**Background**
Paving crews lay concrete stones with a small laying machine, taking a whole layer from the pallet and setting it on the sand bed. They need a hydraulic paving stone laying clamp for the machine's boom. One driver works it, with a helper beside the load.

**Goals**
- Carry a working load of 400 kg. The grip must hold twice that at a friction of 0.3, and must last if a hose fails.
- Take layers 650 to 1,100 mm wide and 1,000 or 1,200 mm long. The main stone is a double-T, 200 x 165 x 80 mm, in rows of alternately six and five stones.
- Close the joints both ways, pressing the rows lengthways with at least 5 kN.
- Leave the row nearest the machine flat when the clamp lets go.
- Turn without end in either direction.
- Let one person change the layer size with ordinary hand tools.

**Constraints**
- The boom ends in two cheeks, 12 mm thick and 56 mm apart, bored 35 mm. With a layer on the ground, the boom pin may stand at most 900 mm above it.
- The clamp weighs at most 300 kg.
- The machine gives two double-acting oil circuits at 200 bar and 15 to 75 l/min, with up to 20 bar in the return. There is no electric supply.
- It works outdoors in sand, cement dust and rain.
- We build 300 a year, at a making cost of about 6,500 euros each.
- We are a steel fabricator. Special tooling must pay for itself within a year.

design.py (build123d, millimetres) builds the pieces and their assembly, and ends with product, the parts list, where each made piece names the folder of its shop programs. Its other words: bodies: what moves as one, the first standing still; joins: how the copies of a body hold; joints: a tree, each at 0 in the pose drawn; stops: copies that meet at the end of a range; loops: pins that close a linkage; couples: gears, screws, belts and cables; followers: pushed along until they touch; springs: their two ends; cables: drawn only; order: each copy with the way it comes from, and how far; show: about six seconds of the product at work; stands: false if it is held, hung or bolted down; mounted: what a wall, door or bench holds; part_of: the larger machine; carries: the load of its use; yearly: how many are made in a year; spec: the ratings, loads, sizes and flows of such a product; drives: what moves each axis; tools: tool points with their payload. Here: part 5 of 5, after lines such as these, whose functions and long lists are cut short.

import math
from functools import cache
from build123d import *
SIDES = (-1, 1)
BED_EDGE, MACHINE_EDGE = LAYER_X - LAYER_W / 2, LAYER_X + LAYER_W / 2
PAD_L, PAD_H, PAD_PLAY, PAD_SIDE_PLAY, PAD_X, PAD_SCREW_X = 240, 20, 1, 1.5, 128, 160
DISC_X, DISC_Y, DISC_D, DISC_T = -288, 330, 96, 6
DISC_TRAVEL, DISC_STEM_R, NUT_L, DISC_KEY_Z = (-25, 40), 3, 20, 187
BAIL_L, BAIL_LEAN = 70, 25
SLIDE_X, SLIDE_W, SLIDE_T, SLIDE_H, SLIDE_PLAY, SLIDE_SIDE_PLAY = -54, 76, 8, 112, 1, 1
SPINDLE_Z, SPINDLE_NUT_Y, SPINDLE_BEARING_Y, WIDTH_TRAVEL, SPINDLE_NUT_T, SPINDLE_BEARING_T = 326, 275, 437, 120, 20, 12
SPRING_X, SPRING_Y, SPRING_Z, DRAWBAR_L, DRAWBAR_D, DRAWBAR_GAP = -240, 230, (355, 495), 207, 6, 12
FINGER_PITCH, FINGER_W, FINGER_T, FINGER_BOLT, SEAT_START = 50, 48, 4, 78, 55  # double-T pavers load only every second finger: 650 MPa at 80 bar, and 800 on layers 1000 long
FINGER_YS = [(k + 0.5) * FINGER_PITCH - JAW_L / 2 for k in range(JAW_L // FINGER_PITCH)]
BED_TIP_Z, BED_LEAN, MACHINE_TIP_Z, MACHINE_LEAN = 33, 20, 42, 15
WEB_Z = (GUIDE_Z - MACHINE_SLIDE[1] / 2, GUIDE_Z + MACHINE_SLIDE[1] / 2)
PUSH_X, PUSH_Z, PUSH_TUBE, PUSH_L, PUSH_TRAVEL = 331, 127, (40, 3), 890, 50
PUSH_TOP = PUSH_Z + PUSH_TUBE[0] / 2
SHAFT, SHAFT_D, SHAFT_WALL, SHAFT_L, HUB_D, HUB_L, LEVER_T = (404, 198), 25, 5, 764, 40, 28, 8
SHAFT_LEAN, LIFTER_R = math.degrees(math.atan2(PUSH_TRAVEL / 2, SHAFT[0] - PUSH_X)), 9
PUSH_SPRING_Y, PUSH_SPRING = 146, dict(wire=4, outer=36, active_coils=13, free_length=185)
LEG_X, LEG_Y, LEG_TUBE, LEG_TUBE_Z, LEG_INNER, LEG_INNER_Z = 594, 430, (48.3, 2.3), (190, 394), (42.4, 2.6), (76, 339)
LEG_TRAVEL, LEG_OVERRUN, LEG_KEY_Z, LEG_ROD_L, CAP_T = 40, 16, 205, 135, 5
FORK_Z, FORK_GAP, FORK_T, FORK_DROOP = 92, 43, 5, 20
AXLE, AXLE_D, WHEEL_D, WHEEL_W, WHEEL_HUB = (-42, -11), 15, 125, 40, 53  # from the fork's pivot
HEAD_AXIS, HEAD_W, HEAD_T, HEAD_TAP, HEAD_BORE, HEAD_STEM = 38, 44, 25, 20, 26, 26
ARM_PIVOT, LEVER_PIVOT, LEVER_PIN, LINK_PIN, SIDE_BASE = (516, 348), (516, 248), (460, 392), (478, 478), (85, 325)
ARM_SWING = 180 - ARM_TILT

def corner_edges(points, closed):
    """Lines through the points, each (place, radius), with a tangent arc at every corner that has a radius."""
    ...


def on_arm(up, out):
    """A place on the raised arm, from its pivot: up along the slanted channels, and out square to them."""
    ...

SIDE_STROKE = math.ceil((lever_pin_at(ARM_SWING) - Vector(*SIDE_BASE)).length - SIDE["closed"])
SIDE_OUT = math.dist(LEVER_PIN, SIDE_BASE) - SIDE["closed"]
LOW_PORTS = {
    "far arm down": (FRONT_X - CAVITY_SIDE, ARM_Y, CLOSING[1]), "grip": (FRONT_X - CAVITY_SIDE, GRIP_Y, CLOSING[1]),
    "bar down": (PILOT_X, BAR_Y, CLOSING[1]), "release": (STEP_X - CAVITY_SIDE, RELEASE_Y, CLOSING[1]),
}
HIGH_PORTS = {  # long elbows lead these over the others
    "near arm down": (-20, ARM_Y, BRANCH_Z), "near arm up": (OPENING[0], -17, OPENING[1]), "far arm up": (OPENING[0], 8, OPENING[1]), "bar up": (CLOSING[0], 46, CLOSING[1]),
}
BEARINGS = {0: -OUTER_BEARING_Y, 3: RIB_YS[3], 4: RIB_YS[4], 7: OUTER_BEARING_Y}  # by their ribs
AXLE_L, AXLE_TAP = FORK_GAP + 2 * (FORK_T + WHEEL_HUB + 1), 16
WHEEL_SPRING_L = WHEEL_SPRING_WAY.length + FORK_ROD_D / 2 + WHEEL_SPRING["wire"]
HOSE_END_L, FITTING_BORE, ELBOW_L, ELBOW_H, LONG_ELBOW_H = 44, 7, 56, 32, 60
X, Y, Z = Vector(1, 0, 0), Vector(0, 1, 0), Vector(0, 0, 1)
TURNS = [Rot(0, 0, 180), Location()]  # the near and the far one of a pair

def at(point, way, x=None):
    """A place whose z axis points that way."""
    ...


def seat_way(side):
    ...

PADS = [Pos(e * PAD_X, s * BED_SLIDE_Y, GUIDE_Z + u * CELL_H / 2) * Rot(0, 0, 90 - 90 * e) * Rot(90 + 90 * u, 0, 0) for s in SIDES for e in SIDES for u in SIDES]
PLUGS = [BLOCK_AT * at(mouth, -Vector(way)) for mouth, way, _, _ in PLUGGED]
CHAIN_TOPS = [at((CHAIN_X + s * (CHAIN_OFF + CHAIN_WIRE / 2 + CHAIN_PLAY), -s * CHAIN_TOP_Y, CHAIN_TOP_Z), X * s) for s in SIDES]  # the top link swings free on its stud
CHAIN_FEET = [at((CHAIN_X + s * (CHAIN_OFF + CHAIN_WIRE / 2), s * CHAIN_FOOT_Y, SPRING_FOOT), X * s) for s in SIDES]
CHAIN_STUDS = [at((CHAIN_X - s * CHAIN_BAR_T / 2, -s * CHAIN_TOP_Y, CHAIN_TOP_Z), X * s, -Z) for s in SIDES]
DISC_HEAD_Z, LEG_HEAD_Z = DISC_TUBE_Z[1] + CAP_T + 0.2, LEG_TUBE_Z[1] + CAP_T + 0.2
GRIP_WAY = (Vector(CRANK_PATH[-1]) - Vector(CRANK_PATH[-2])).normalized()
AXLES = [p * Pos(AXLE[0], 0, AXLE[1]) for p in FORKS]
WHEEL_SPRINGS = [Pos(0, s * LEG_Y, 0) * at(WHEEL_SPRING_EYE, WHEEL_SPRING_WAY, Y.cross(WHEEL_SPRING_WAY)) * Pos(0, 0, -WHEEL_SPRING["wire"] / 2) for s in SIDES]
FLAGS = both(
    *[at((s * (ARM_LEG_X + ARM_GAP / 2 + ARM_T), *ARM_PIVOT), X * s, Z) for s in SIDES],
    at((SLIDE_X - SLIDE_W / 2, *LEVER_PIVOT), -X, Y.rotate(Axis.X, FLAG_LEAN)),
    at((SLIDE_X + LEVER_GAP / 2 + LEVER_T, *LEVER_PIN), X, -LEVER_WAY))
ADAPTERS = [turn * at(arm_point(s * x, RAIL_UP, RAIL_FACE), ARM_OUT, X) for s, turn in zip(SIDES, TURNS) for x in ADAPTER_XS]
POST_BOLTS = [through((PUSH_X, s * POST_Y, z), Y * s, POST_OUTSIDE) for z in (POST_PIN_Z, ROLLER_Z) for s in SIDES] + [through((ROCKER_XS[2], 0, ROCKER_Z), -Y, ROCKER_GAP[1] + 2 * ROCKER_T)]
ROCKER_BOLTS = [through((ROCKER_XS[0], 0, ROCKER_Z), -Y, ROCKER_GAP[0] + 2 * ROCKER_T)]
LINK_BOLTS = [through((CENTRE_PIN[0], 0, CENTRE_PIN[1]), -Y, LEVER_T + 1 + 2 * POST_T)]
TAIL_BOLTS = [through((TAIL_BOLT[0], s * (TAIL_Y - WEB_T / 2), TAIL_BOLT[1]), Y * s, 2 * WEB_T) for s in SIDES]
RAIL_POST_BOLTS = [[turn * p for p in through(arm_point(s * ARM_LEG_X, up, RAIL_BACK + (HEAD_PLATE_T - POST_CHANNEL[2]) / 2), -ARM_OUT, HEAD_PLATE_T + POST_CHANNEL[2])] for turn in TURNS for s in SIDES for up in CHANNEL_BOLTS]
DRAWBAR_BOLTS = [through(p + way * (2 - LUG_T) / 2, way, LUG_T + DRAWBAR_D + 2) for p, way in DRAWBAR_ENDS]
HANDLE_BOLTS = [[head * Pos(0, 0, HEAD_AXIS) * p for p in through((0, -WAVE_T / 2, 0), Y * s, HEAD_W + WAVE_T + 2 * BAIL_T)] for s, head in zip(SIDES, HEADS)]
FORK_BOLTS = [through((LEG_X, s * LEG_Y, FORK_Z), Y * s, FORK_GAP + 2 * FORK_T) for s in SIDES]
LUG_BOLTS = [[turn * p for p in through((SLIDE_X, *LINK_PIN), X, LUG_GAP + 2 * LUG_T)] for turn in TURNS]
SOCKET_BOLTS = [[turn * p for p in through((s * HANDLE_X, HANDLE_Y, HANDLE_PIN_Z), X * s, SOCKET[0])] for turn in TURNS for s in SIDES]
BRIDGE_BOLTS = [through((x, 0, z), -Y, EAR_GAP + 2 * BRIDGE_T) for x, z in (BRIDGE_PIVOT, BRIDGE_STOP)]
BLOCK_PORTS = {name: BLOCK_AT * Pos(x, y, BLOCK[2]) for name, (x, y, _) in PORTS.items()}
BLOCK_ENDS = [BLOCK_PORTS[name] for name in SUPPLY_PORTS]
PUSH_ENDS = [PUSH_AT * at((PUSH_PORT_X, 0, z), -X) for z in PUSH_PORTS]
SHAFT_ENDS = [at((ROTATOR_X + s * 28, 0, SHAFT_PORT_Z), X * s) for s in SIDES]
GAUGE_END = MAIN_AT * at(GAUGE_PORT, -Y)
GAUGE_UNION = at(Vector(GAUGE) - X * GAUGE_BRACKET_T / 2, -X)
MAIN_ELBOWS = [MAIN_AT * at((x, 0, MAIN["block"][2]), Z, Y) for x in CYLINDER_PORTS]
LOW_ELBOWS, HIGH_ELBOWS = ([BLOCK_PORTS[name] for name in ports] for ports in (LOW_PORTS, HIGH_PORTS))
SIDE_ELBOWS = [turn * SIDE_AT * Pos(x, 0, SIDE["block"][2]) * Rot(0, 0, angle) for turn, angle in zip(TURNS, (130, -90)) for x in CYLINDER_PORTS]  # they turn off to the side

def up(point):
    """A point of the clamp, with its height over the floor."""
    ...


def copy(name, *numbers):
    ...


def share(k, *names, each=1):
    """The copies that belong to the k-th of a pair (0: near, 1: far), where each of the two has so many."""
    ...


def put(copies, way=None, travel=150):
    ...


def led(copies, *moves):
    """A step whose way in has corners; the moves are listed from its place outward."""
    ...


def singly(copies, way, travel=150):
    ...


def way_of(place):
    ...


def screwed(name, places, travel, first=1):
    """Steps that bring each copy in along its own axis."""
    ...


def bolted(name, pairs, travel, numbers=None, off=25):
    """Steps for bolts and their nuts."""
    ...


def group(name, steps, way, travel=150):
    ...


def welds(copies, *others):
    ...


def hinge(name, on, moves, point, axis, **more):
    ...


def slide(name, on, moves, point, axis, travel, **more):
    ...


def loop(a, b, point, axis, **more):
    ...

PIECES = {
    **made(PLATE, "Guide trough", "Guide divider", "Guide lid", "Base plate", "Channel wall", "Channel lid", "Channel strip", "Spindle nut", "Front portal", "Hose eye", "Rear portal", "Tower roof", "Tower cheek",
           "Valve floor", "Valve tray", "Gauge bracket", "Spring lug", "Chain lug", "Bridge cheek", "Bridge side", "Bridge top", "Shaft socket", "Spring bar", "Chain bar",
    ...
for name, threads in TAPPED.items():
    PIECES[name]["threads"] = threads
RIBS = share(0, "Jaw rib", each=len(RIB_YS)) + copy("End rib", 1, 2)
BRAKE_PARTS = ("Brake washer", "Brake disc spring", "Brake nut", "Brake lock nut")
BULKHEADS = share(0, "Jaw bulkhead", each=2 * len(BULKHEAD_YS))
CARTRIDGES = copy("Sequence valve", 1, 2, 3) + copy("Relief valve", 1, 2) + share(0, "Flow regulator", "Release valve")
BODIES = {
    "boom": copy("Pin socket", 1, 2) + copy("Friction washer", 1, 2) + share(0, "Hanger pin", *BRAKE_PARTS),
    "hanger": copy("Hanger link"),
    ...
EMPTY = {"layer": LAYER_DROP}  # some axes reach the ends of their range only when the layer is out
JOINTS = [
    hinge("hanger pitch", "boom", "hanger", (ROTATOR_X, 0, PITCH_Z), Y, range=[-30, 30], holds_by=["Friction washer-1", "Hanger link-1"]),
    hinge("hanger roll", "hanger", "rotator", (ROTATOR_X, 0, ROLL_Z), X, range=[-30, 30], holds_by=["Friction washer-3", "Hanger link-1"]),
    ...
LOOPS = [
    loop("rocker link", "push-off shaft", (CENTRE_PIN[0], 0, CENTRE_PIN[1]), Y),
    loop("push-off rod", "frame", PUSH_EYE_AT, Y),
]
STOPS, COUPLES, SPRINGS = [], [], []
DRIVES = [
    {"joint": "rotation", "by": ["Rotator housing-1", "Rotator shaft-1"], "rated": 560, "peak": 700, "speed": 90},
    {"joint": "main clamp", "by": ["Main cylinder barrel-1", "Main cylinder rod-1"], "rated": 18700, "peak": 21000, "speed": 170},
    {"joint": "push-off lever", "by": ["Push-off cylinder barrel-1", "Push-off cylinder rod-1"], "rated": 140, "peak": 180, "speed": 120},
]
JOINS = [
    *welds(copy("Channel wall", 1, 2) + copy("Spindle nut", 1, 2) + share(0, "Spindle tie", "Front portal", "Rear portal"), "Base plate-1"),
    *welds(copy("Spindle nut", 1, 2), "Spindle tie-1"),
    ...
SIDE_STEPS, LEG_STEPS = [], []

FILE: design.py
for k, (side, s, turn) in enumerate(zip(("near", "far"), SIDES, TURNS)):
    def one(name, n=1, each=1):
        return f"{name}-{k * each + n}"

    def spot(x, place):
        return (turn * Pos(x, *place)).position

    out, along = Y * s, X * s
    rod_way = (spot(SLIDE_X, LEVER_PIN) - spot(SLIDE_X, SIDE_BASE)).normalized()
    arm_up, arm_out = spot(0, on_arm(1, 0)), spot(0, on_arm(0, 1))
    unit, arm, lever, link, barrel, rod, spindle = (f"{side} {word}" for word in ("side unit", "side arm", "side lever", "side link", "side barrel", "side rod", "width spindle"))
    disc, disc_screw, disc_handle, leg, leg_screw, crank, fork = (f"{side} {word}" for word in ("disc", "disc spindle", "disc handle", "leg", "leg spindle", "leg crank", "wheel fork"))
    flags = [one("Pin flag", n, 4) for n in (1, 2, 3, 4)]
    flag_screws = [one("Flag screw, thread lock", n, 4) for n in (1, 2, 3, 4)]
    bushes = share(k, "Pivot bush", each=4)
    pins = share(k, "Arm pin", each=2) + share(k, "Lever pivot pin", "Lever top pin")
    elbows = share(k + 2, "Long hose elbow", each=2)
    BODIES |= {
        unit: share(k, "Slide spacer", "Cross beam", "Spindle bearing", "Loop handle") + [pins[2], flags[2], flag_screws[2]] + bushes[:2]
        + share(k, "Side slide plate", "Arm bracket", "Arm hub", "Buffer tab", "Arm buffer", "Handle socket", "Socket bolt", "Socket nut", each=2),
        spindle: share(k, "Width spindle", "Width collar"),
        arm: share(k, "Arm cross tube", "Lug sleeve", "Lug bolt", "Lug nut", "Rail backing", "C-rail") + pins[:2] + flags[:2] + flag_screws[:2] + share(k, "Arm plate", "Arm strap", "Rail post bolt", "Rail post nut", each=4)
        + share(k, "Arm head plate", "Arm lug", "Rail post", "Rail screw", "Rail nut", "Slot nut", "Adapter washer", "Adapter nut", "Shift adapter", each=2),
        lever: share(k, "Side lever", each=2) + [one("Side lever hub"), pins[3], flags[3], flag_screws[3]] + bushes[2:],
        link: [one("Side link")], barrel: share(k, "Side cylinder barrel", "Cylinder pin", "Cylinder spring pin") + elbows, rod: [one("Side cylinder rod")],
        disc: share(k, "Support stem", "Support disc"), disc_screw: share(k, "Support spindle", "Crank head", "Head set screw, thread lock", "Spindle collar, thread lock"), disc_handle: share(k, "Folding handle", "Handle wave washer", "Handle bolt", "Handle nut"),
        leg: share(k, "Leg slider", "Leg nut"), leg_screw: [one("Leg spindle")] + share(k + 2, "Crank head", "Head set screw, thread lock", "Spindle collar, thread lock"),
        crank: share(k, "Leg crank", "Crank collar", "Crank wave washer", "Crank nut", "Crank grip"),
        fork: share(k, "Fork sleeve", "Fork bolt", "Fork nut", "Wheel axle") + share(k, "Fork plate", "Fork rod", "Wheel washer", "Wheel screw, thread lock", each=2),
        f"{side} wheel 1": [one("Wheel", 1, 2)], f"{side} wheel 2": [one("Wheel", 2, 2)],
    }
    disc_at, leg_at = Vector(DISC_X, s * DISC_Y, DISC_HEAD_Z + HEAD_AXIS), Vector(LEG_X, s * LEG_Y, LEG_HEAD_Z + HEAD_AXIS)
    JOINTS += [
        slide(f"{side} width", "frame", unit, spot(SLIDE_X, (0, SPINDLE_Z)), out, (-WIDTH_TRAVEL, WIDTH_TRAVEL)),
        hinge(spindle, unit, spindle, spot(0, (SPINDLE_BEARING_Y, SPINDLE_Z)), out, range=[-WIDTH_TRAVEL * 180, WIDTH_TRAVEL * 180]),
        hinge(arm, unit, arm, spot(0, ARM_PIVOT), -along, range=[0, ARM_SWING]),
        hinge(lever, unit, lever, spot(SLIDE_X, LEVER_PIVOT), -along),
        hinge(link, lever, link, spot(SLIDE_X, LEVER_PIN), -along),
        hinge(barrel, unit, barrel, spot(SLIDE_X, SIDE_BASE), -along),
        slide(rod, barrel, rod, spot(SLIDE_X, LEVER_PIN), rod_way, (-SIDE_OUT, SIDE_STROKE - SIDE_OUT)),
        slide(disc, "frame", disc, disc_at, Z, DISC_TRAVEL),
        hinge(disc_screw, "frame", disc_screw, disc_at, -Z, range=[round(t * 360 / 1.75) for t in DISC_TRAVEL], after={**EMPTY, disc_handle: 90 - BAIL_LEAN}),
        hinge(disc_handle, disc_screw, disc_handle, disc_at, Y, range=[0, 2 * (180 - BAIL_LEAN)], holds_by=[one("Handle wave washer"), one("Crank head")]),
        slide(leg, "frame", leg, leg_at, Z, (-LEG_TRAVEL, LEG_TRAVEL)),
        hinge(leg_screw, "frame", leg_screw, leg_at, -Z, range=[round(t * LEG_TRAVEL * 360 / 1.75) for t in SIDES], after={crank: 240}),
        hinge(crank, leg_screw, crank, leg_at, Y, holds_by=[one("Crank wave washer"), *share(k + 2, "Crank head")]),
        hinge(fork, leg, fork, (LEG_X, s * LEG_Y, FORK_Z), -Y, range=[0, FORK_DROOP]),
        *[hinge(f"{side} wheel {n}", fork, f"{side} wheel {n}", AXLES[k].position + Y * e * (AXLE_L - WHEEL_W) / 2, Y) for n, e in zip((1, 2), SIDES)],
    ]
    LOOPS += [loop(link, arm, spot(SLIDE_X, LINK_PIN), X), loop(rod, lever, spot(SLIDE_X, LEVER_PIN), X)]
    COUPLES += [
        {"follows": f"{side} width", "drive": spindle, "ratio": 2 / 360, "between": [one("Spindle nut"), one("Width spindle")]},
        {"follows": disc, "drive": disc_screw, "ratio": 1.75 / 360, "between": [one("Support stem"), one("Support spindle")]},
        {"follows": leg, "drive": leg_screw, "ratio": 1.75 / 360, "between": [one("Leg nut"), one("Leg spindle")]},
    ]
    STOPS += [{"joint": fork, "at": 0, "between": [one("Fork rod", 1, 2), one("Leg slider")]}]
    STOPS += [{"joint": disc, "at": end, "between": [one("Support stem"), *share(k + 2, "Key screw, thread lock")]} for end in DISC_TRAVEL]
    DRIVES += [{"joint": arm, "by": [one("Side cylinder barrel"), one("Side cylinder rod")], "rated": 670, "peak": 2060, "speed": 135}]
    SPRINGS += [
        {"copy": one("Suspension spring"), "from": ["bridge", up((SPRING_X, s * SPRING_Y, SPRING_Z[0]))], "to": ["frame", up((SPRING_X, s * SPRING_Y, SPRING_Z[1]))]},
        {"copy": one("Push-off spring"), "from": ["push-off bar", up((PUSH_X, s * PUSH_SPRING_Y, PUSH_TOP))], "to": ["frame", up((PUSH_X, s * PUSH_SPRING_Y, WEB_Z[1]))]},
        {"copy": one("Wheel spring"), "from": ["frame", up(WHEEL_SPRINGS[k].position)], "to": [fork, up((WHEEL_SPRINGS[k] * Pos(0, 0, WHEEL_SPRING_L)).position)]},
    ]
    JOINS += [
        *welds(share(k, "Guide divider", "Guide lid", "Perforated tube"), one("Guide trough")),
        *welds(share(k, "Spring bolt boss", "Stop nut", "Spring lug", "Chain lug") + copy("Base plate"), one("Guide lid")),
        *welds(share(k + 2, "Spring bolt boss"), one("Perforated tube")),
        *welds(share(k, "Support beam", "Support cap") + share(k + 2, "Key nut"), one("Support tube")), *welds([one("Support stem")], one("Support disc")),
        *welds(share(k, "Leg mount", "Leg flange", "Leg tube"), one("Leg bracket")), *welds(share(k, "Leg mount", "Leg tube"), one("Leg flange")),
        *welds(share(k, "Leg cap", "Key nut"), one("Leg tube")), *welds([one("Leg nut")], one("Leg slider")),
        *welds(share(k, "Fork rod", each=2) + [one("Wheel axle")], *share(k, "Fork plate", each=2)),
        *welds(share(k, "Side slide plate", "Arm bracket", "Handle socket", each=2), one("Cross beam")),
        *welds(share(k, "Side slide plate", each=2), one("Slide spacer")), *welds([one("Spindle bearing")], one("Side slide plate", 2, 2)),
        *welds(share(k, "Side lever", each=2), one("Side lever hub")),
        *welds([one("Arm plate", 2, 4), one("Arm plate", 3, 4)] + share(k, "Arm lug", each=2), one("Arm cross tube")),
        *welds(share(k, "Rail post", each=2), one("Rail backing")),
        *[[pin, flag, "weld"] for pin, flag in zip(pins, flags)],
        *[[bush, hub, "press"] for bush, hub in zip(bushes, share(k, "Arm hub", each=2) + 2 * [one("Side lever hub")])],
        [one("Crank grip"), one("Leg crank"), "press"], [one("Crank collar"), one("Leg crank"), "weld"], [one("Cylinder spring pin"), one("Cylinder pin"), "press"], [one("Cylinder spring pin"), one("Side cylinder barrel"), "press"],
        [one("Chain stud"), "Chain bar-1", "weld"], [one("Chain linch pin"), one("Chain stud"), "clamp"], [one("Chain linch ring"), one("Chain linch pin"), "clamp"],
    ]
    for n in (1, 2):
        JOINS += welds([one("Arm hub", n, 2), one("Buffer tab", n, 2)], one("Arm bracket", n, 2))
        JOINS += welds([one("Arm head plate", n, 2), one("Arm strap", 2 * n - 1, 4), one("Arm strap", 2 * n, 4)], one("Arm plate", 2 * n - 1, 4), one("Arm plate", 2 * n, 4))

    def pinned(n):
        way = way_of(FLAGS[4 * k + n])
        return [*group(f"{side} pin {n + 1}", [put([pins[n]]), put([flags[n]], way, 10)], way, 80), put([flag_screws[n]], way, 12)]

    ends = list(zip((1, 2), (-along, along)))
    carrier = [
        put([one("Cross beam")]),
        put([one("Side slide plate", 2, 2)], along, 260), put([one("Spindle bearing")], along), put([one("Slide spacer")], -along), put([one("Side slide plate", 1, 2)], -along, 200),
        *[put([one("Handle socket", n, 2)], Z) for n in (1, 2)],
        *[step for n, way in ends for step in group(f"{side} arm bracket {n}", [put([one("Arm bracket", n, 2)]), put([one("Arm hub", n, 2)], way, 40), put([one("Buffer tab", n, 2)], Z)], way, 60)],
    ]
    arm_frame = [
        put([one("Arm cross tube")]), *singly(share(k, "Arm lug", each=2), -arm_up),
        *[step for n, way in ends for step in group(f"{side} arm leg {n}", [
            put([one("Arm plate", 2 * n - 1, 4)]), put([one("Arm head plate", n, 2)], along), put([one("Arm plate", 2 * n, 4)], along),
            put([one("Arm strap", 2 * n - 1, 4)], out), put([one("Arm strap", 2 * n, 4)], -out)], way)],
        *group(f"{side} rail carrier", [put([one("Rail backing")]), *singly(share(k, "Rail post", each=2), -arm_up)], -arm_out),
        *bolted("Rail post", RAIL_POST_BOLTS, 30, range(4 * k + 1, 4 * k + 5)),
        put([one("C-rail")], arm_out), put(share(k, "Rail screw", each=2), arm_out, 60), put(share(k, "Rail nut", each=2), -arm_out, 40),
    ]
    SIDE_STEPS += [
        *group(unit, [
            {"group": f"{side} carrier", "steps": carrier}, put([f"@{side} carrier"]),
            *[put([bushes[n - 1]], way, 40) for n, way in ends], put(share(k, "Arm buffer", each=2), out, 20),
            *group(f"{side} side drive", [
                {"group": lever, "steps": [put([one("Side lever hub")]), *[put([one("Side lever", n, 2)], way, 30) for n, way in ends]]}, put([f"@{lever}"]), *[put([bushes[n + 1]], way, 40) for n, way in ends],
                put(share(k, "Side cylinder barrel", "Side cylinder rod"), -out), *group(link, [put([one("Side link")]), put([one("Lug sleeve")], along, 20)], Z), *pinned(3),
            ], out, 500),
            put([one("Cylinder pin")], -along, 80), put([one("Cylinder spring pin")], -way_of(SIDE_ELBOWS[2 * k]), 80), put(elbows, way_of(SIDE_ELBOWS[2 * k]), 60), *pinned(2),
            *group(arm, arm_frame, out, 250), *pinned(0), *pinned(1), *bolted("Lug", LUG_BOLTS, 50, [k + 1]),
        ], out, 450),
        put([one("Width collar")], -Z, 330), put([one("Width spindle")], out, 310),
    ]
    LEG_STEPS += [
        *group(f"{side} disc support", [
            put([one("Support tube")]), put([one("Support beam")], X), put([one("Support cap")], Z), put(share(k + 2, "Key nut"), -X, 10),
            *group(disc_screw, [put([one("Support spindle")]), put([one("Spindle collar, thread lock")], Z, 60)], -Z, 160), put([one("Crank head")], Z, 30), put([one("Head set screw, thread lock")], -Y, 10),
            put([one("Handle wave washer")], -Y, 10), put([one("Folding handle")], -X), *bolted("Handle", HANDLE_BOLTS, 75, [k + 1]),
            *group(disc, [put([one("Support disc")]), put([one("Support stem")], Z)], -Z, 100), put(share(k + 2, "Key screw, thread lock"), -X, 14),
        ], -X, 340),
        put(share(k + 2, "Spring bolt"), out, 35),
    ]


def wheel_leg_steps(k, side):
    def one(name, n=1, each=1):
        return f"{name}-{k * each + n}"

    return [
        *group(f"{side} wheel leg", [
            put([one("Leg bracket")]), put([one("Leg flange")], -Z), put([one("Leg mount")], -X), put([one("Leg tube")], X), put([one("Leg cap")], Z), put([one("Key nut")], -X, 10),
            *group(f"{side} leg spindle", [put([one("Leg spindle")]), put(share(k + 2, "Spindle collar, thread lock"), Z, 60)], -Z, 250), put(share(k + 2, "Crank head"), Z, 30), put(share(k + 2, "Head set screw, thread lock"), -Y, 10),
            *group(f"{side} leg", [put([one("Leg slider")]), put([one("Leg nut")], Z, 30)], -Z, 160), put([one("Key screw, thread lock")], -X, 14),
            *group(f"{side} leg crank", [{"group": f"{side} crank rod", "steps": [put([one("Leg crank")]), put([one("Crank collar")], -Y, 70)]}, put([f"@{side} crank rod"]), put([one("Crank grip")], GRIP_WAY, 80)], Y, 70),
            put([one("Crank wave washer")], -Y, 20), put([one("Crank nut")], -Y, 20), put([one("Fork sleeve")], Y, 50),
            *group(f"{side} wheel fork", [put([one("Fork plate", 1, 2)]), put(share(k, "Fork rod", each=2) + [one("Wheel axle")], Y, 60), put([one("Fork plate", 2, 2)], Y, 60)], -Z, 80),
            *bolted("Fork", FORK_BOLTS, 75, [k + 1]),
            *[put([one(name, n, 2)], Y * e, 60) for n, e in zip((1, 2), SIDES) for name in ("Wheel", "Wheel washer", "Wheel screw, thread lock")], put([one("Wheel spring")], (-1, 0, -1.3), 40),
        ], X),
        *[led([one("Mount bolt, thread lock", n, 2)], X * 60, Z * 300) for n in (1, 2)],
    ]


FRAME_STEPS = [
    put(copy("Base plate")), put(copy("Spindle tie"), Z), *singly(copy("Spindle nut", 1, 2) + copy("Channel wall", 1, 2), Z),
    *group("channel lid", [put(copy("Channel lid")), put(copy("Channel strip"), -Z)], Z), put(copy("Front portal"), Z, 200), put(copy("Hose eye"), X),
    *group("valve bay", [put(copy("Rear portal")), put(copy("Tower cheek", 1, 2), -X), put(share(0, "Tray nut", each=4), -X), put(copy("Valve floor"), -X)], Z, 200),
    put(copy("Tower roof"), Z), put(copy("Bridge cheek", 1, 2), Z),
    *[step for k, s in enumerate(SIDES) for step in group(f"guide {k + 1}", [
        put(share(k, "Guide trough")), put(share(k, "Guide divider"), Z), put(share(k, "Guide lid"), Z), put(share(k, "Perforated tube"), Y * s), put(share(k + 2, "Spring bolt boss"), Y * s),
        put(share(k, "Spring bolt boss", "Stop nut", "Spring lug", "Chain lug") + copy("Gauge bracket")[:k], Z)], -Z, 200)],
]
MACHINE_JAW_STEPS = [
    put(copy("Machine jaw web")), put(copy("Machine jaw bar"), -Z), put(RIBS, X), put(share(0, "Machine slide", "Anchor plate", each=2), -X),
    *[put(copy("Bearing boss", n), Y * math.copysign(1, y), 22) for n, y in enumerate(BEARINGS.values(), 1)],
    *[step for k in (0, 1) for step in group(f"jaw end wall {k + 1}", [put(share(k, "Jaw end wall")), put(share(k, "Mount nut", each=2), -X, 15)], X)],
    *group("jaw top", [put(copy("Machine jaw top")), put(copy("Spring pilot", 1, 2), -Z)], Z, 160),
]
PUSH_OFF_STEPS = [
    *[put(copy("Shaft bush", n), Y * math.copysign(1, y), 22) for n, y in enumerate(BEARINGS.values(), 1)],
    put(copy("Push-off spring", 1, 2), -Z),
    *group("push-off bar", [put(copy("Push-off bar")), put(share(0, "Post plate", each=4) + copy("Plunger boss", 1, 2), Z), put(copy("Tail lug", 1, 2), -X),
                            *[put(share(k, "Bar extension"), Y * s, 110) for k, s in enumerate(SIDES)], put(copy("Spring plunger", 1, 2), Z, 28)], -Z, 220),
    *[step for k, s in enumerate(SIDES) for step in (
        *group(f"roller {k + 1}", [put(share(k, "Stop roller")), put(share(k + 2, "Post sleeve"), Y, 40)], Z),
        put(share(k, "Post sleeve"), -X, 60),
        {"group": f"lifting lever {k + 1}", "steps": [put(share(k, "Lifting lever")), put(share(2 * k, "Lever hub"), -Y * s)]}, led([f"@lifting lever {k + 1}"], X.rotate(Axis.Y, SHAFT_LEAN) * 14, X * 120))],
    *bolted("Post", POST_BOLTS, 67, (1, 2, 3, 4)),
    *group("centre lever", [put(copy("Centre lever")), put(copy("Lever hub", 2), Y), put(copy("Link sleeve"), -Y), *[put(share(k, "Rocker link"), Y * s, 10) for k, s in enumerate(SIDES)], *bolted("Link", LINK_BOLTS, 32)], X),
    put(copy("Push-off shaft"), Y, SHAFT_L + 5), put(copy("Hub spring pin", 1, 2, 3), X, 45), put(copy("Tip sleeve"), -Y, 45), put(copy("Rocker sleeve"), -Y, 95),
    *group("push-off cylinder", [put(share(0, "Push-off cylinder barrel", "Push-off cylinder rod")), put(copy("Eye pin"), Y, 80), put(copy("Hose end", 3, 4), -X, 20)], -X, 30),
    *[put(share(k, "Rocker"), Y * s, 30) for k, s in enumerate(SIDES)], *bolted("Post", POST_BOLTS, 67, [5]), *bolted("Rocker", ROCKER_BOLTS, 122),
    *[put(share(k, "Eye screw, thread lock"), Y * s, 22) for k, s in enumerate(SIDES)],
]


def finger_steps(k):
    n = len(FINGER_YS)
    return [put(share(k, "Finger", each=n), -seat_way(SIDES[k]), 30), put(share(k, "Finger bolt", each=n), -seat_way(SIDES[k]), 32), put(share(k, "Finger nut", each=n), seat_way(SIDES[k]), 20)]


ORDER = [
    {"group": "frame", "steps": FRAME_STEPS}, put(["@frame"]),
    *[step for n, p in enumerate(PADS) for step in group(f"pad {n + 1}", [put(share(n, "Slide pad")), put(share(n, "Pad nut"), way_of(p), 20)], X * SIDES[n // 2 % 2], PAD_L + 5)],
    *[put([f"Pad screw, thread lock-{n + 1}"], Z * SIDES[n % 2], 22) for n in range(8)],
    *LEG_STEPS,
    *group("machine jaw", [
        {"group": "machine jaw weldment", "steps": MACHINE_JAW_STEPS}, put(["@machine jaw weldment"]), *finger_steps(1), put(copy("Depth foot", 1, 2), -Z, 60), put(copy("Foot lock nut", 1, 2), Z, 50),
        *PUSH_OFF_STEPS, *wheel_leg_steps(0, "near"), *wheel_leg_steps(1, "far"),
    ], X, 620),
    put(copy("Spring bolt", 1, 2), Z, 35), *[put(share(k, "Hold-down tail"), -Z) for k in (0, 1)], *bolted("Tail", TAIL_BOLTS, 28),
    *group("bed jaw", [
        {"group": "bed jaw weldment", "steps": [put(copy("Bed jaw back")), *group("bed jaw bar", [put(copy("Bed jaw bar")), put(BULKHEADS, -X)], X),
                                                put(share(0, "Bed slide", "Range bar", each=2), Z), put(copy("Bed jaw shelf"), Z)]},
        put(["@bed jaw weldment"]), *finger_steps(0),
        put(share(0, "Main cylinder barrel", "Main cylinder rod"), Z), led(copy("Range pin"), -Y * 135, Z * 200), put(share(0, "Range linch pin", "Range linch ring"), Z, 60),
    ], -X, 740),
    put(copy("Stop screw, thread lock", 1, 2), Z, 45), led(copy("Anchor pin"), -Y * 108, -X * 30, -Z * 220), led(share(0, "Anchor linch pin", "Anchor linch ring"), Z * 45, Y * 40, Z * 400),
    *[led([elbow], Z * 15, -Y * 70, Z * 400) for elbow in copy("Hose elbow", 5, 6)], led(copy("Hose end", 7), Y * 40, Z * 400),
    *SIDE_STEPS,
    *group("manifold", [put(copy("Valve manifold")), *screwed("Gallery plug", PLUGS, 15), *singly(CARTRIDGES, X, 50), *screwed("Hose end", BLOCK_ENDS, 15),
                        *screwed("Long hose elbow", HIGH_ELBOWS[2:], 15, 3), *screwed("Hose elbow", LOW_ELBOWS, 15, 7), *screwed("Long hose elbow", HIGH_ELBOWS[:2], 15)], -X, 200),
    put(share(0, "Manifold screw, thread lock", each=4), -Z, 18), put(copy("Valve tray"), -X), *[put(share(k, "Tray screw, thread lock", each=2), Y * s, 18) for k, s in enumerate(SIDES)],
    put(copy("Pressure gauge"), X, 20), put(copy("Gauge union"), -X, 15),
    *group("bridge", [put(copy("Bridge side")), put(copy("Shaft socket", 1, 2, 3), Y), put(copy("Bridge top"), Y), put(copy("Bridge side", 2), Y), put(copy("Spring bar"), -X), put(copy("Chain bar"), X),
                      *screwed("Chain stud", CHAIN_STUDS, 30), put(copy("Bridge sleeve", 1, 2), Y, 70)], Z),
    *bolted("Bridge", BRIDGE_BOLTS, 105),
    *[put(share(k, "Suspension spring") + copy("Drawbar", k + 1, k + 3), Y * s, 80) for k, s in enumerate(SIDES)],
    *screwed("Drawbar washer", [pair[0] for pair in DRAWBAR_BOLTS], 10), *bolted("Drawbar", DRAWBAR_BOLTS, 32),
    *[{"put": [chain], "in_place": "threaded"} for chain in copy("Chain", 1, 2)], *screwed("Stud washer", CHAIN_TOPS, 20),
    *[put(share(k, "Chain linch pin", "Chain linch ring"), -Z, 45) for k in (0, 1)], *screwed("Chain washer", CHAIN_FEET, 10), *screwed("Chain screw, thread lock", CHAIN_FEET, 22),
    put(share(0, "Rotator housing", "Rotator shaft"), Z, 60), led(copy("Shaft bolt"), -Y * 150, Z * 400), *[led(copy(name), Y * 80, Z * 400) for name in ("Shaft washer", "Shaft nut")],
    *[led(copy("Hose end", 5 + n), way_of(p) * 70, Z * 400) for n, p in enumerate(SHAFT_ENDS)],
    put(copy("Bypass valve"), Z, 30), put(copy("Bypass screw, thread lock", 1, 2), Z, 35), put(copy("Lock valve"), -Y, 15), put(copy("Rotator throttle", 1, 2), -Y, 15), *singly(share(0, "Hose elbow", each=4), -Y, 15),
    put(copy("Hanger link"), Z), put(copy("Friction washer", 3, 4), Y, 60), put(copy("Brake sleeve"), X, 25), put(copy("Hanger pin", 2), -X, 130), *[put(copy(name, 2), X, 45) for name in BRAKE_PARTS],
    *[put(share(k, name), -Y * s, 20) for k, s in enumerate(SIDES) for name in ("Friction washer", "Pin socket")], put(copy("Hanger pin"), -Y, 130), *[put(copy(name), Y, 45) for name in BRAKE_PARTS],
    put(copy("Loop handle", 1, 2), Z, 70), *bolted("Socket", SOCKET_BOLTS, 60, off=15),
    *[put([f"Slot nut-{n + 1}"], X * SIDES[n % 2], 260) for n in range(4)],
    *[step for n, p in enumerate(ADAPTERS) for step in (put(copy("Adapter washer", n + 1), way_of(p), 10), *group(f"adapter {n + 1}", [put(copy("Shift adapter", n + 1)), put(copy("Adapter nut", n + 1), -way_of(p), 45)], way_of(p), 30))],
    put(copy("Paver layer"), -Z),
]


def tip(place, elbow=0):
    """Where a hose leaves the ferrule of a fitting at this place: a straight one, or an elbow of this height."""
    return place * (at((ELBOW_L, 0, elbow), X) if elbow else Pos(0, 0, HOSE_END_L))


def hose(size, first, out, corners, back, last, body="frame", moving=0):
    """A hose from one tip to another: straight out for a way, round the corners, and straight in. Its last points move with the body."""
    d, bend = size
    points = [first.position, first.position + way_of(first) * out, *corners, last.position + way_of(last) * back, last.position]
    edges = corner_edges([(Vector(p), bend) for p in points], False)
    marks = [(edge @ u, edge % u) for edge in edges if edge.geom_type == GeomType.CIRCLE for u in (0.15, 0.85)]
    marks = [(first.position, way_of(first)), *marks, (last.position, -way_of(last))]
    return {"d": d, "finish": "black rubber", "through": [[body if k >= len(marks) - moving else "frame", up(p), [round(v, 3) for v in way]] for k, (p, way) in enumerate(marks)]}


# Diameter and bend radius. Compact hose SAE 100R17, 210 bar, may be bent to 50 in DN 6 and to 65 in DN 10; the thicker ones wear a textile sleeve.
# The gauge has a test hose DN 2, which may be bent to 20.
HOSE, SLEEVED, SUPPLY, GAUGE_HOSE = (12, 52), (14, 52), (23, 75), (7, 25)
BLOCK_TIPS = {name: tip(p, LONG_ELBOW_H if name in HIGH_PORTS else ELBOW_H if name in LOW_PORTS else 0) for name, p in BLOCK_PORTS.items()}
PUSH_TIPS, SHAFT_TIPS = ([tip(p) for p in ends] for ends in (PUSH_ENDS, SHAFT_ENDS))
MAIN_TIPS, SIDE_TIPS = [tip(p, ELBOW_H) for p in MAIN_ELBOWS], [tip(p, LONG_ELBOW_H) for p in SIDE_ELBOWS]

# The clamp has no electrics. The carrier gives two oil circuits, 15 to 75 l/min at 200 bar; their four hoses are the carrier's, and end at the
# elbows on the rotator's head. One turns the rotator, through throttles that let 3.3 l/min in and a valve that locks it if a hose fails. Of the other, the bypass valve lets 25 l/min through
# the shaft to the manifold and sends the rest back, so that the pressures below hold at any engine speed.
# Closing: the push-off bar lifts and loads its springs (up to 90 bar), the side arms come down (100 bar), then the jaws close (120 bar; a relief
# valve keeps the grip at 80 bar). The gauge stands behind the main cylinder's check valve, and shows the grip all the while a layer is carried.
# Opening: the arms rise first, at 40 bar with a free return and under 70 with 20 bar in it; the valves on the main and the push-off cylinder hold
# grip and bar, as they do if a hose fails. Above 85 bar the bar comes down, 5.3 ml at 0.4 l/min, which with the hose's swell takes a second: the driver
# sees it move, and has that time to let go of the lever. Only when its cylinder is home does the pressure behind the regulator rise and open the
# release valve. The jaws then open with 30 bar at most, which the bed slides' stop screws bear.
# The loops of the hoses give the slack for the settings of width and jaw.
CABLES = [
    hose(SUPPLY, BLOCK_TIPS["close"], 45, [(-405, 34, 570), (-331, 9, 720)], 41, SHAFT_TIPS[0], "bridge", 3),
    hose(SUPPLY, BLOCK_TIPS["open"], 42, [(-331, -62, 534), (-305, -82, 650), (-90, -175, 640), (82, -160, 635)], 105, SHAFT_TIPS[1], "bridge", 5),
    hose(SLEEVED, BLOCK_TIPS["grip"], 49, [(-90, -47, 417), (52, -45, 449), (160, -33, 387), (176, -161, 439)], 119, MAIN_TIPS[1]),
    hose(SLEEVED, BLOCK_TIPS["release"], 17, [(-109, 45, 434), (29, -31, 455), (177, -17, 388), (187, -164, 429)], 99, MAIN_TIPS[0]),
    hose(SLEEVED, BLOCK_TIPS["bar down"], 58, [(-71, 27, 419), (157, 1, 419), (170, 152, 442), (185, 154, 325)], 67, PUSH_TIPS[0], "push-off barrel", 1),
    hose(SLEEVED, BLOCK_TIPS["bar up"], 56, [(-78, 49, 451), (66, -12, 422), (184, -3, 410), (174, 179, 474), (165, 164, 330)], 75, PUSH_TIPS[1], "push-off barrel", 1),
    hose(HOSE, BLOCK_TIPS["near arm down"], 60, [(-96, -58, 449), (-2, 3, 479), (124, 40, 441)], 48, SIDE_TIPS[0], "near side barrel", 1),
    hose(HOSE, BLOCK_TIPS["near arm up"], 41, [(-87, -4, 453), (1, 0, 464), (114, 20, 440), (129, -52, 435)], 28, SIDE_TIPS[1], "near side barrel", 1),
    hose(HOSE, BLOCK_TIPS["far arm down"], 29, [(-73, -41, 438), (54, -18, 438)], 125, SIDE_TIPS[2], "far side barrel", 1),
    hose(HOSE, BLOCK_TIPS["far arm up"], 60, [(-70, 25, 455), (85, 30, 462)], 80, SIDE_TIPS[3], "far side barrel", 1),
    hose(GAUGE_HOSE, tip(GAUGE_END), 45, [(157, 161, 311), (138, 218, 385), (105, 340, 379), (90, 330, 308)], 25, tip(GAUGE_UNION)),
]

product = {
    "name": "Hydraulic paver laying clamp (gripper)",
    "yearly": 300,
    "part_of": "paver laying machine",
    "stands": False,
    "mounted": copy("Pin socket", 1, 2),
    "pieces": PIECES,
    "bodies": BODIES,
    "joins": JOINS,
    "joints": JOINTS,
    "loops": LOOPS,
    "couples": COUPLES,
    "followers": [{"joint": "push-off", "between": ["Post sleeve-1", "Lifting lever-1"], "toward": 1}],
    "stops": STOPS,
    "springs": SPRINGS,
    "drives": DRIVES,
    "carries": [{"on": ["Bed jaw bar-1", "Machine jaw bar-1"], "newtons": 3930}],  # working load 400 kg
    "tools": [{"on": "Finger-36", "at": up((MACHINE_EDGE, -FINGER_PITCH / 2, MACHINE_TIP_Z)), "payload_kg": 400}],
    "cables": CABLES,
    "order": ORDER,
    "show": [
        {"move": {"rotation": 30}, "seconds": 1},
        {"move": {"rotation": 0}, "seconds": 0.8},
        {"move": {"push-off lever": 15.5}, "seconds": 0.5},  # the bar comes down on the first row
        {"move": {"main clamp": 120}, "seconds": 0.8},
        {"move": {"push-off lever": 0}, "seconds": 0.4},
        {"move": {"near side arm": ARM_SWING, "far side arm": ARM_SWING}, "seconds": 1.5},
        {"move": {"main clamp": 0}, "seconds": 0.8},
        {"move": {"near side arm": 0, "far side arm": 0}, "seconds": 1.2},
    ],
    "spec": {
        "grams": 226000,
        "use": "vehicle, outdoor",
        "loads": [{"in": "Valve manifold-1", "bar": 200}],
        "flows": [{"of": "oil", "bar": 200, "in": up((BLOCK_PORTS[a] * Pos(0, 0, 10)).position), "out": up((BLOCK_PORTS[b] * Pos(0, 0, 10)).position), "bore": 5}
                  for a, b in (("open", "near arm up"), ("open", "far arm up"), ("close", "bar up"))],
        "mates": [["Valve manifold-1", "G1/4"]],
    },
}
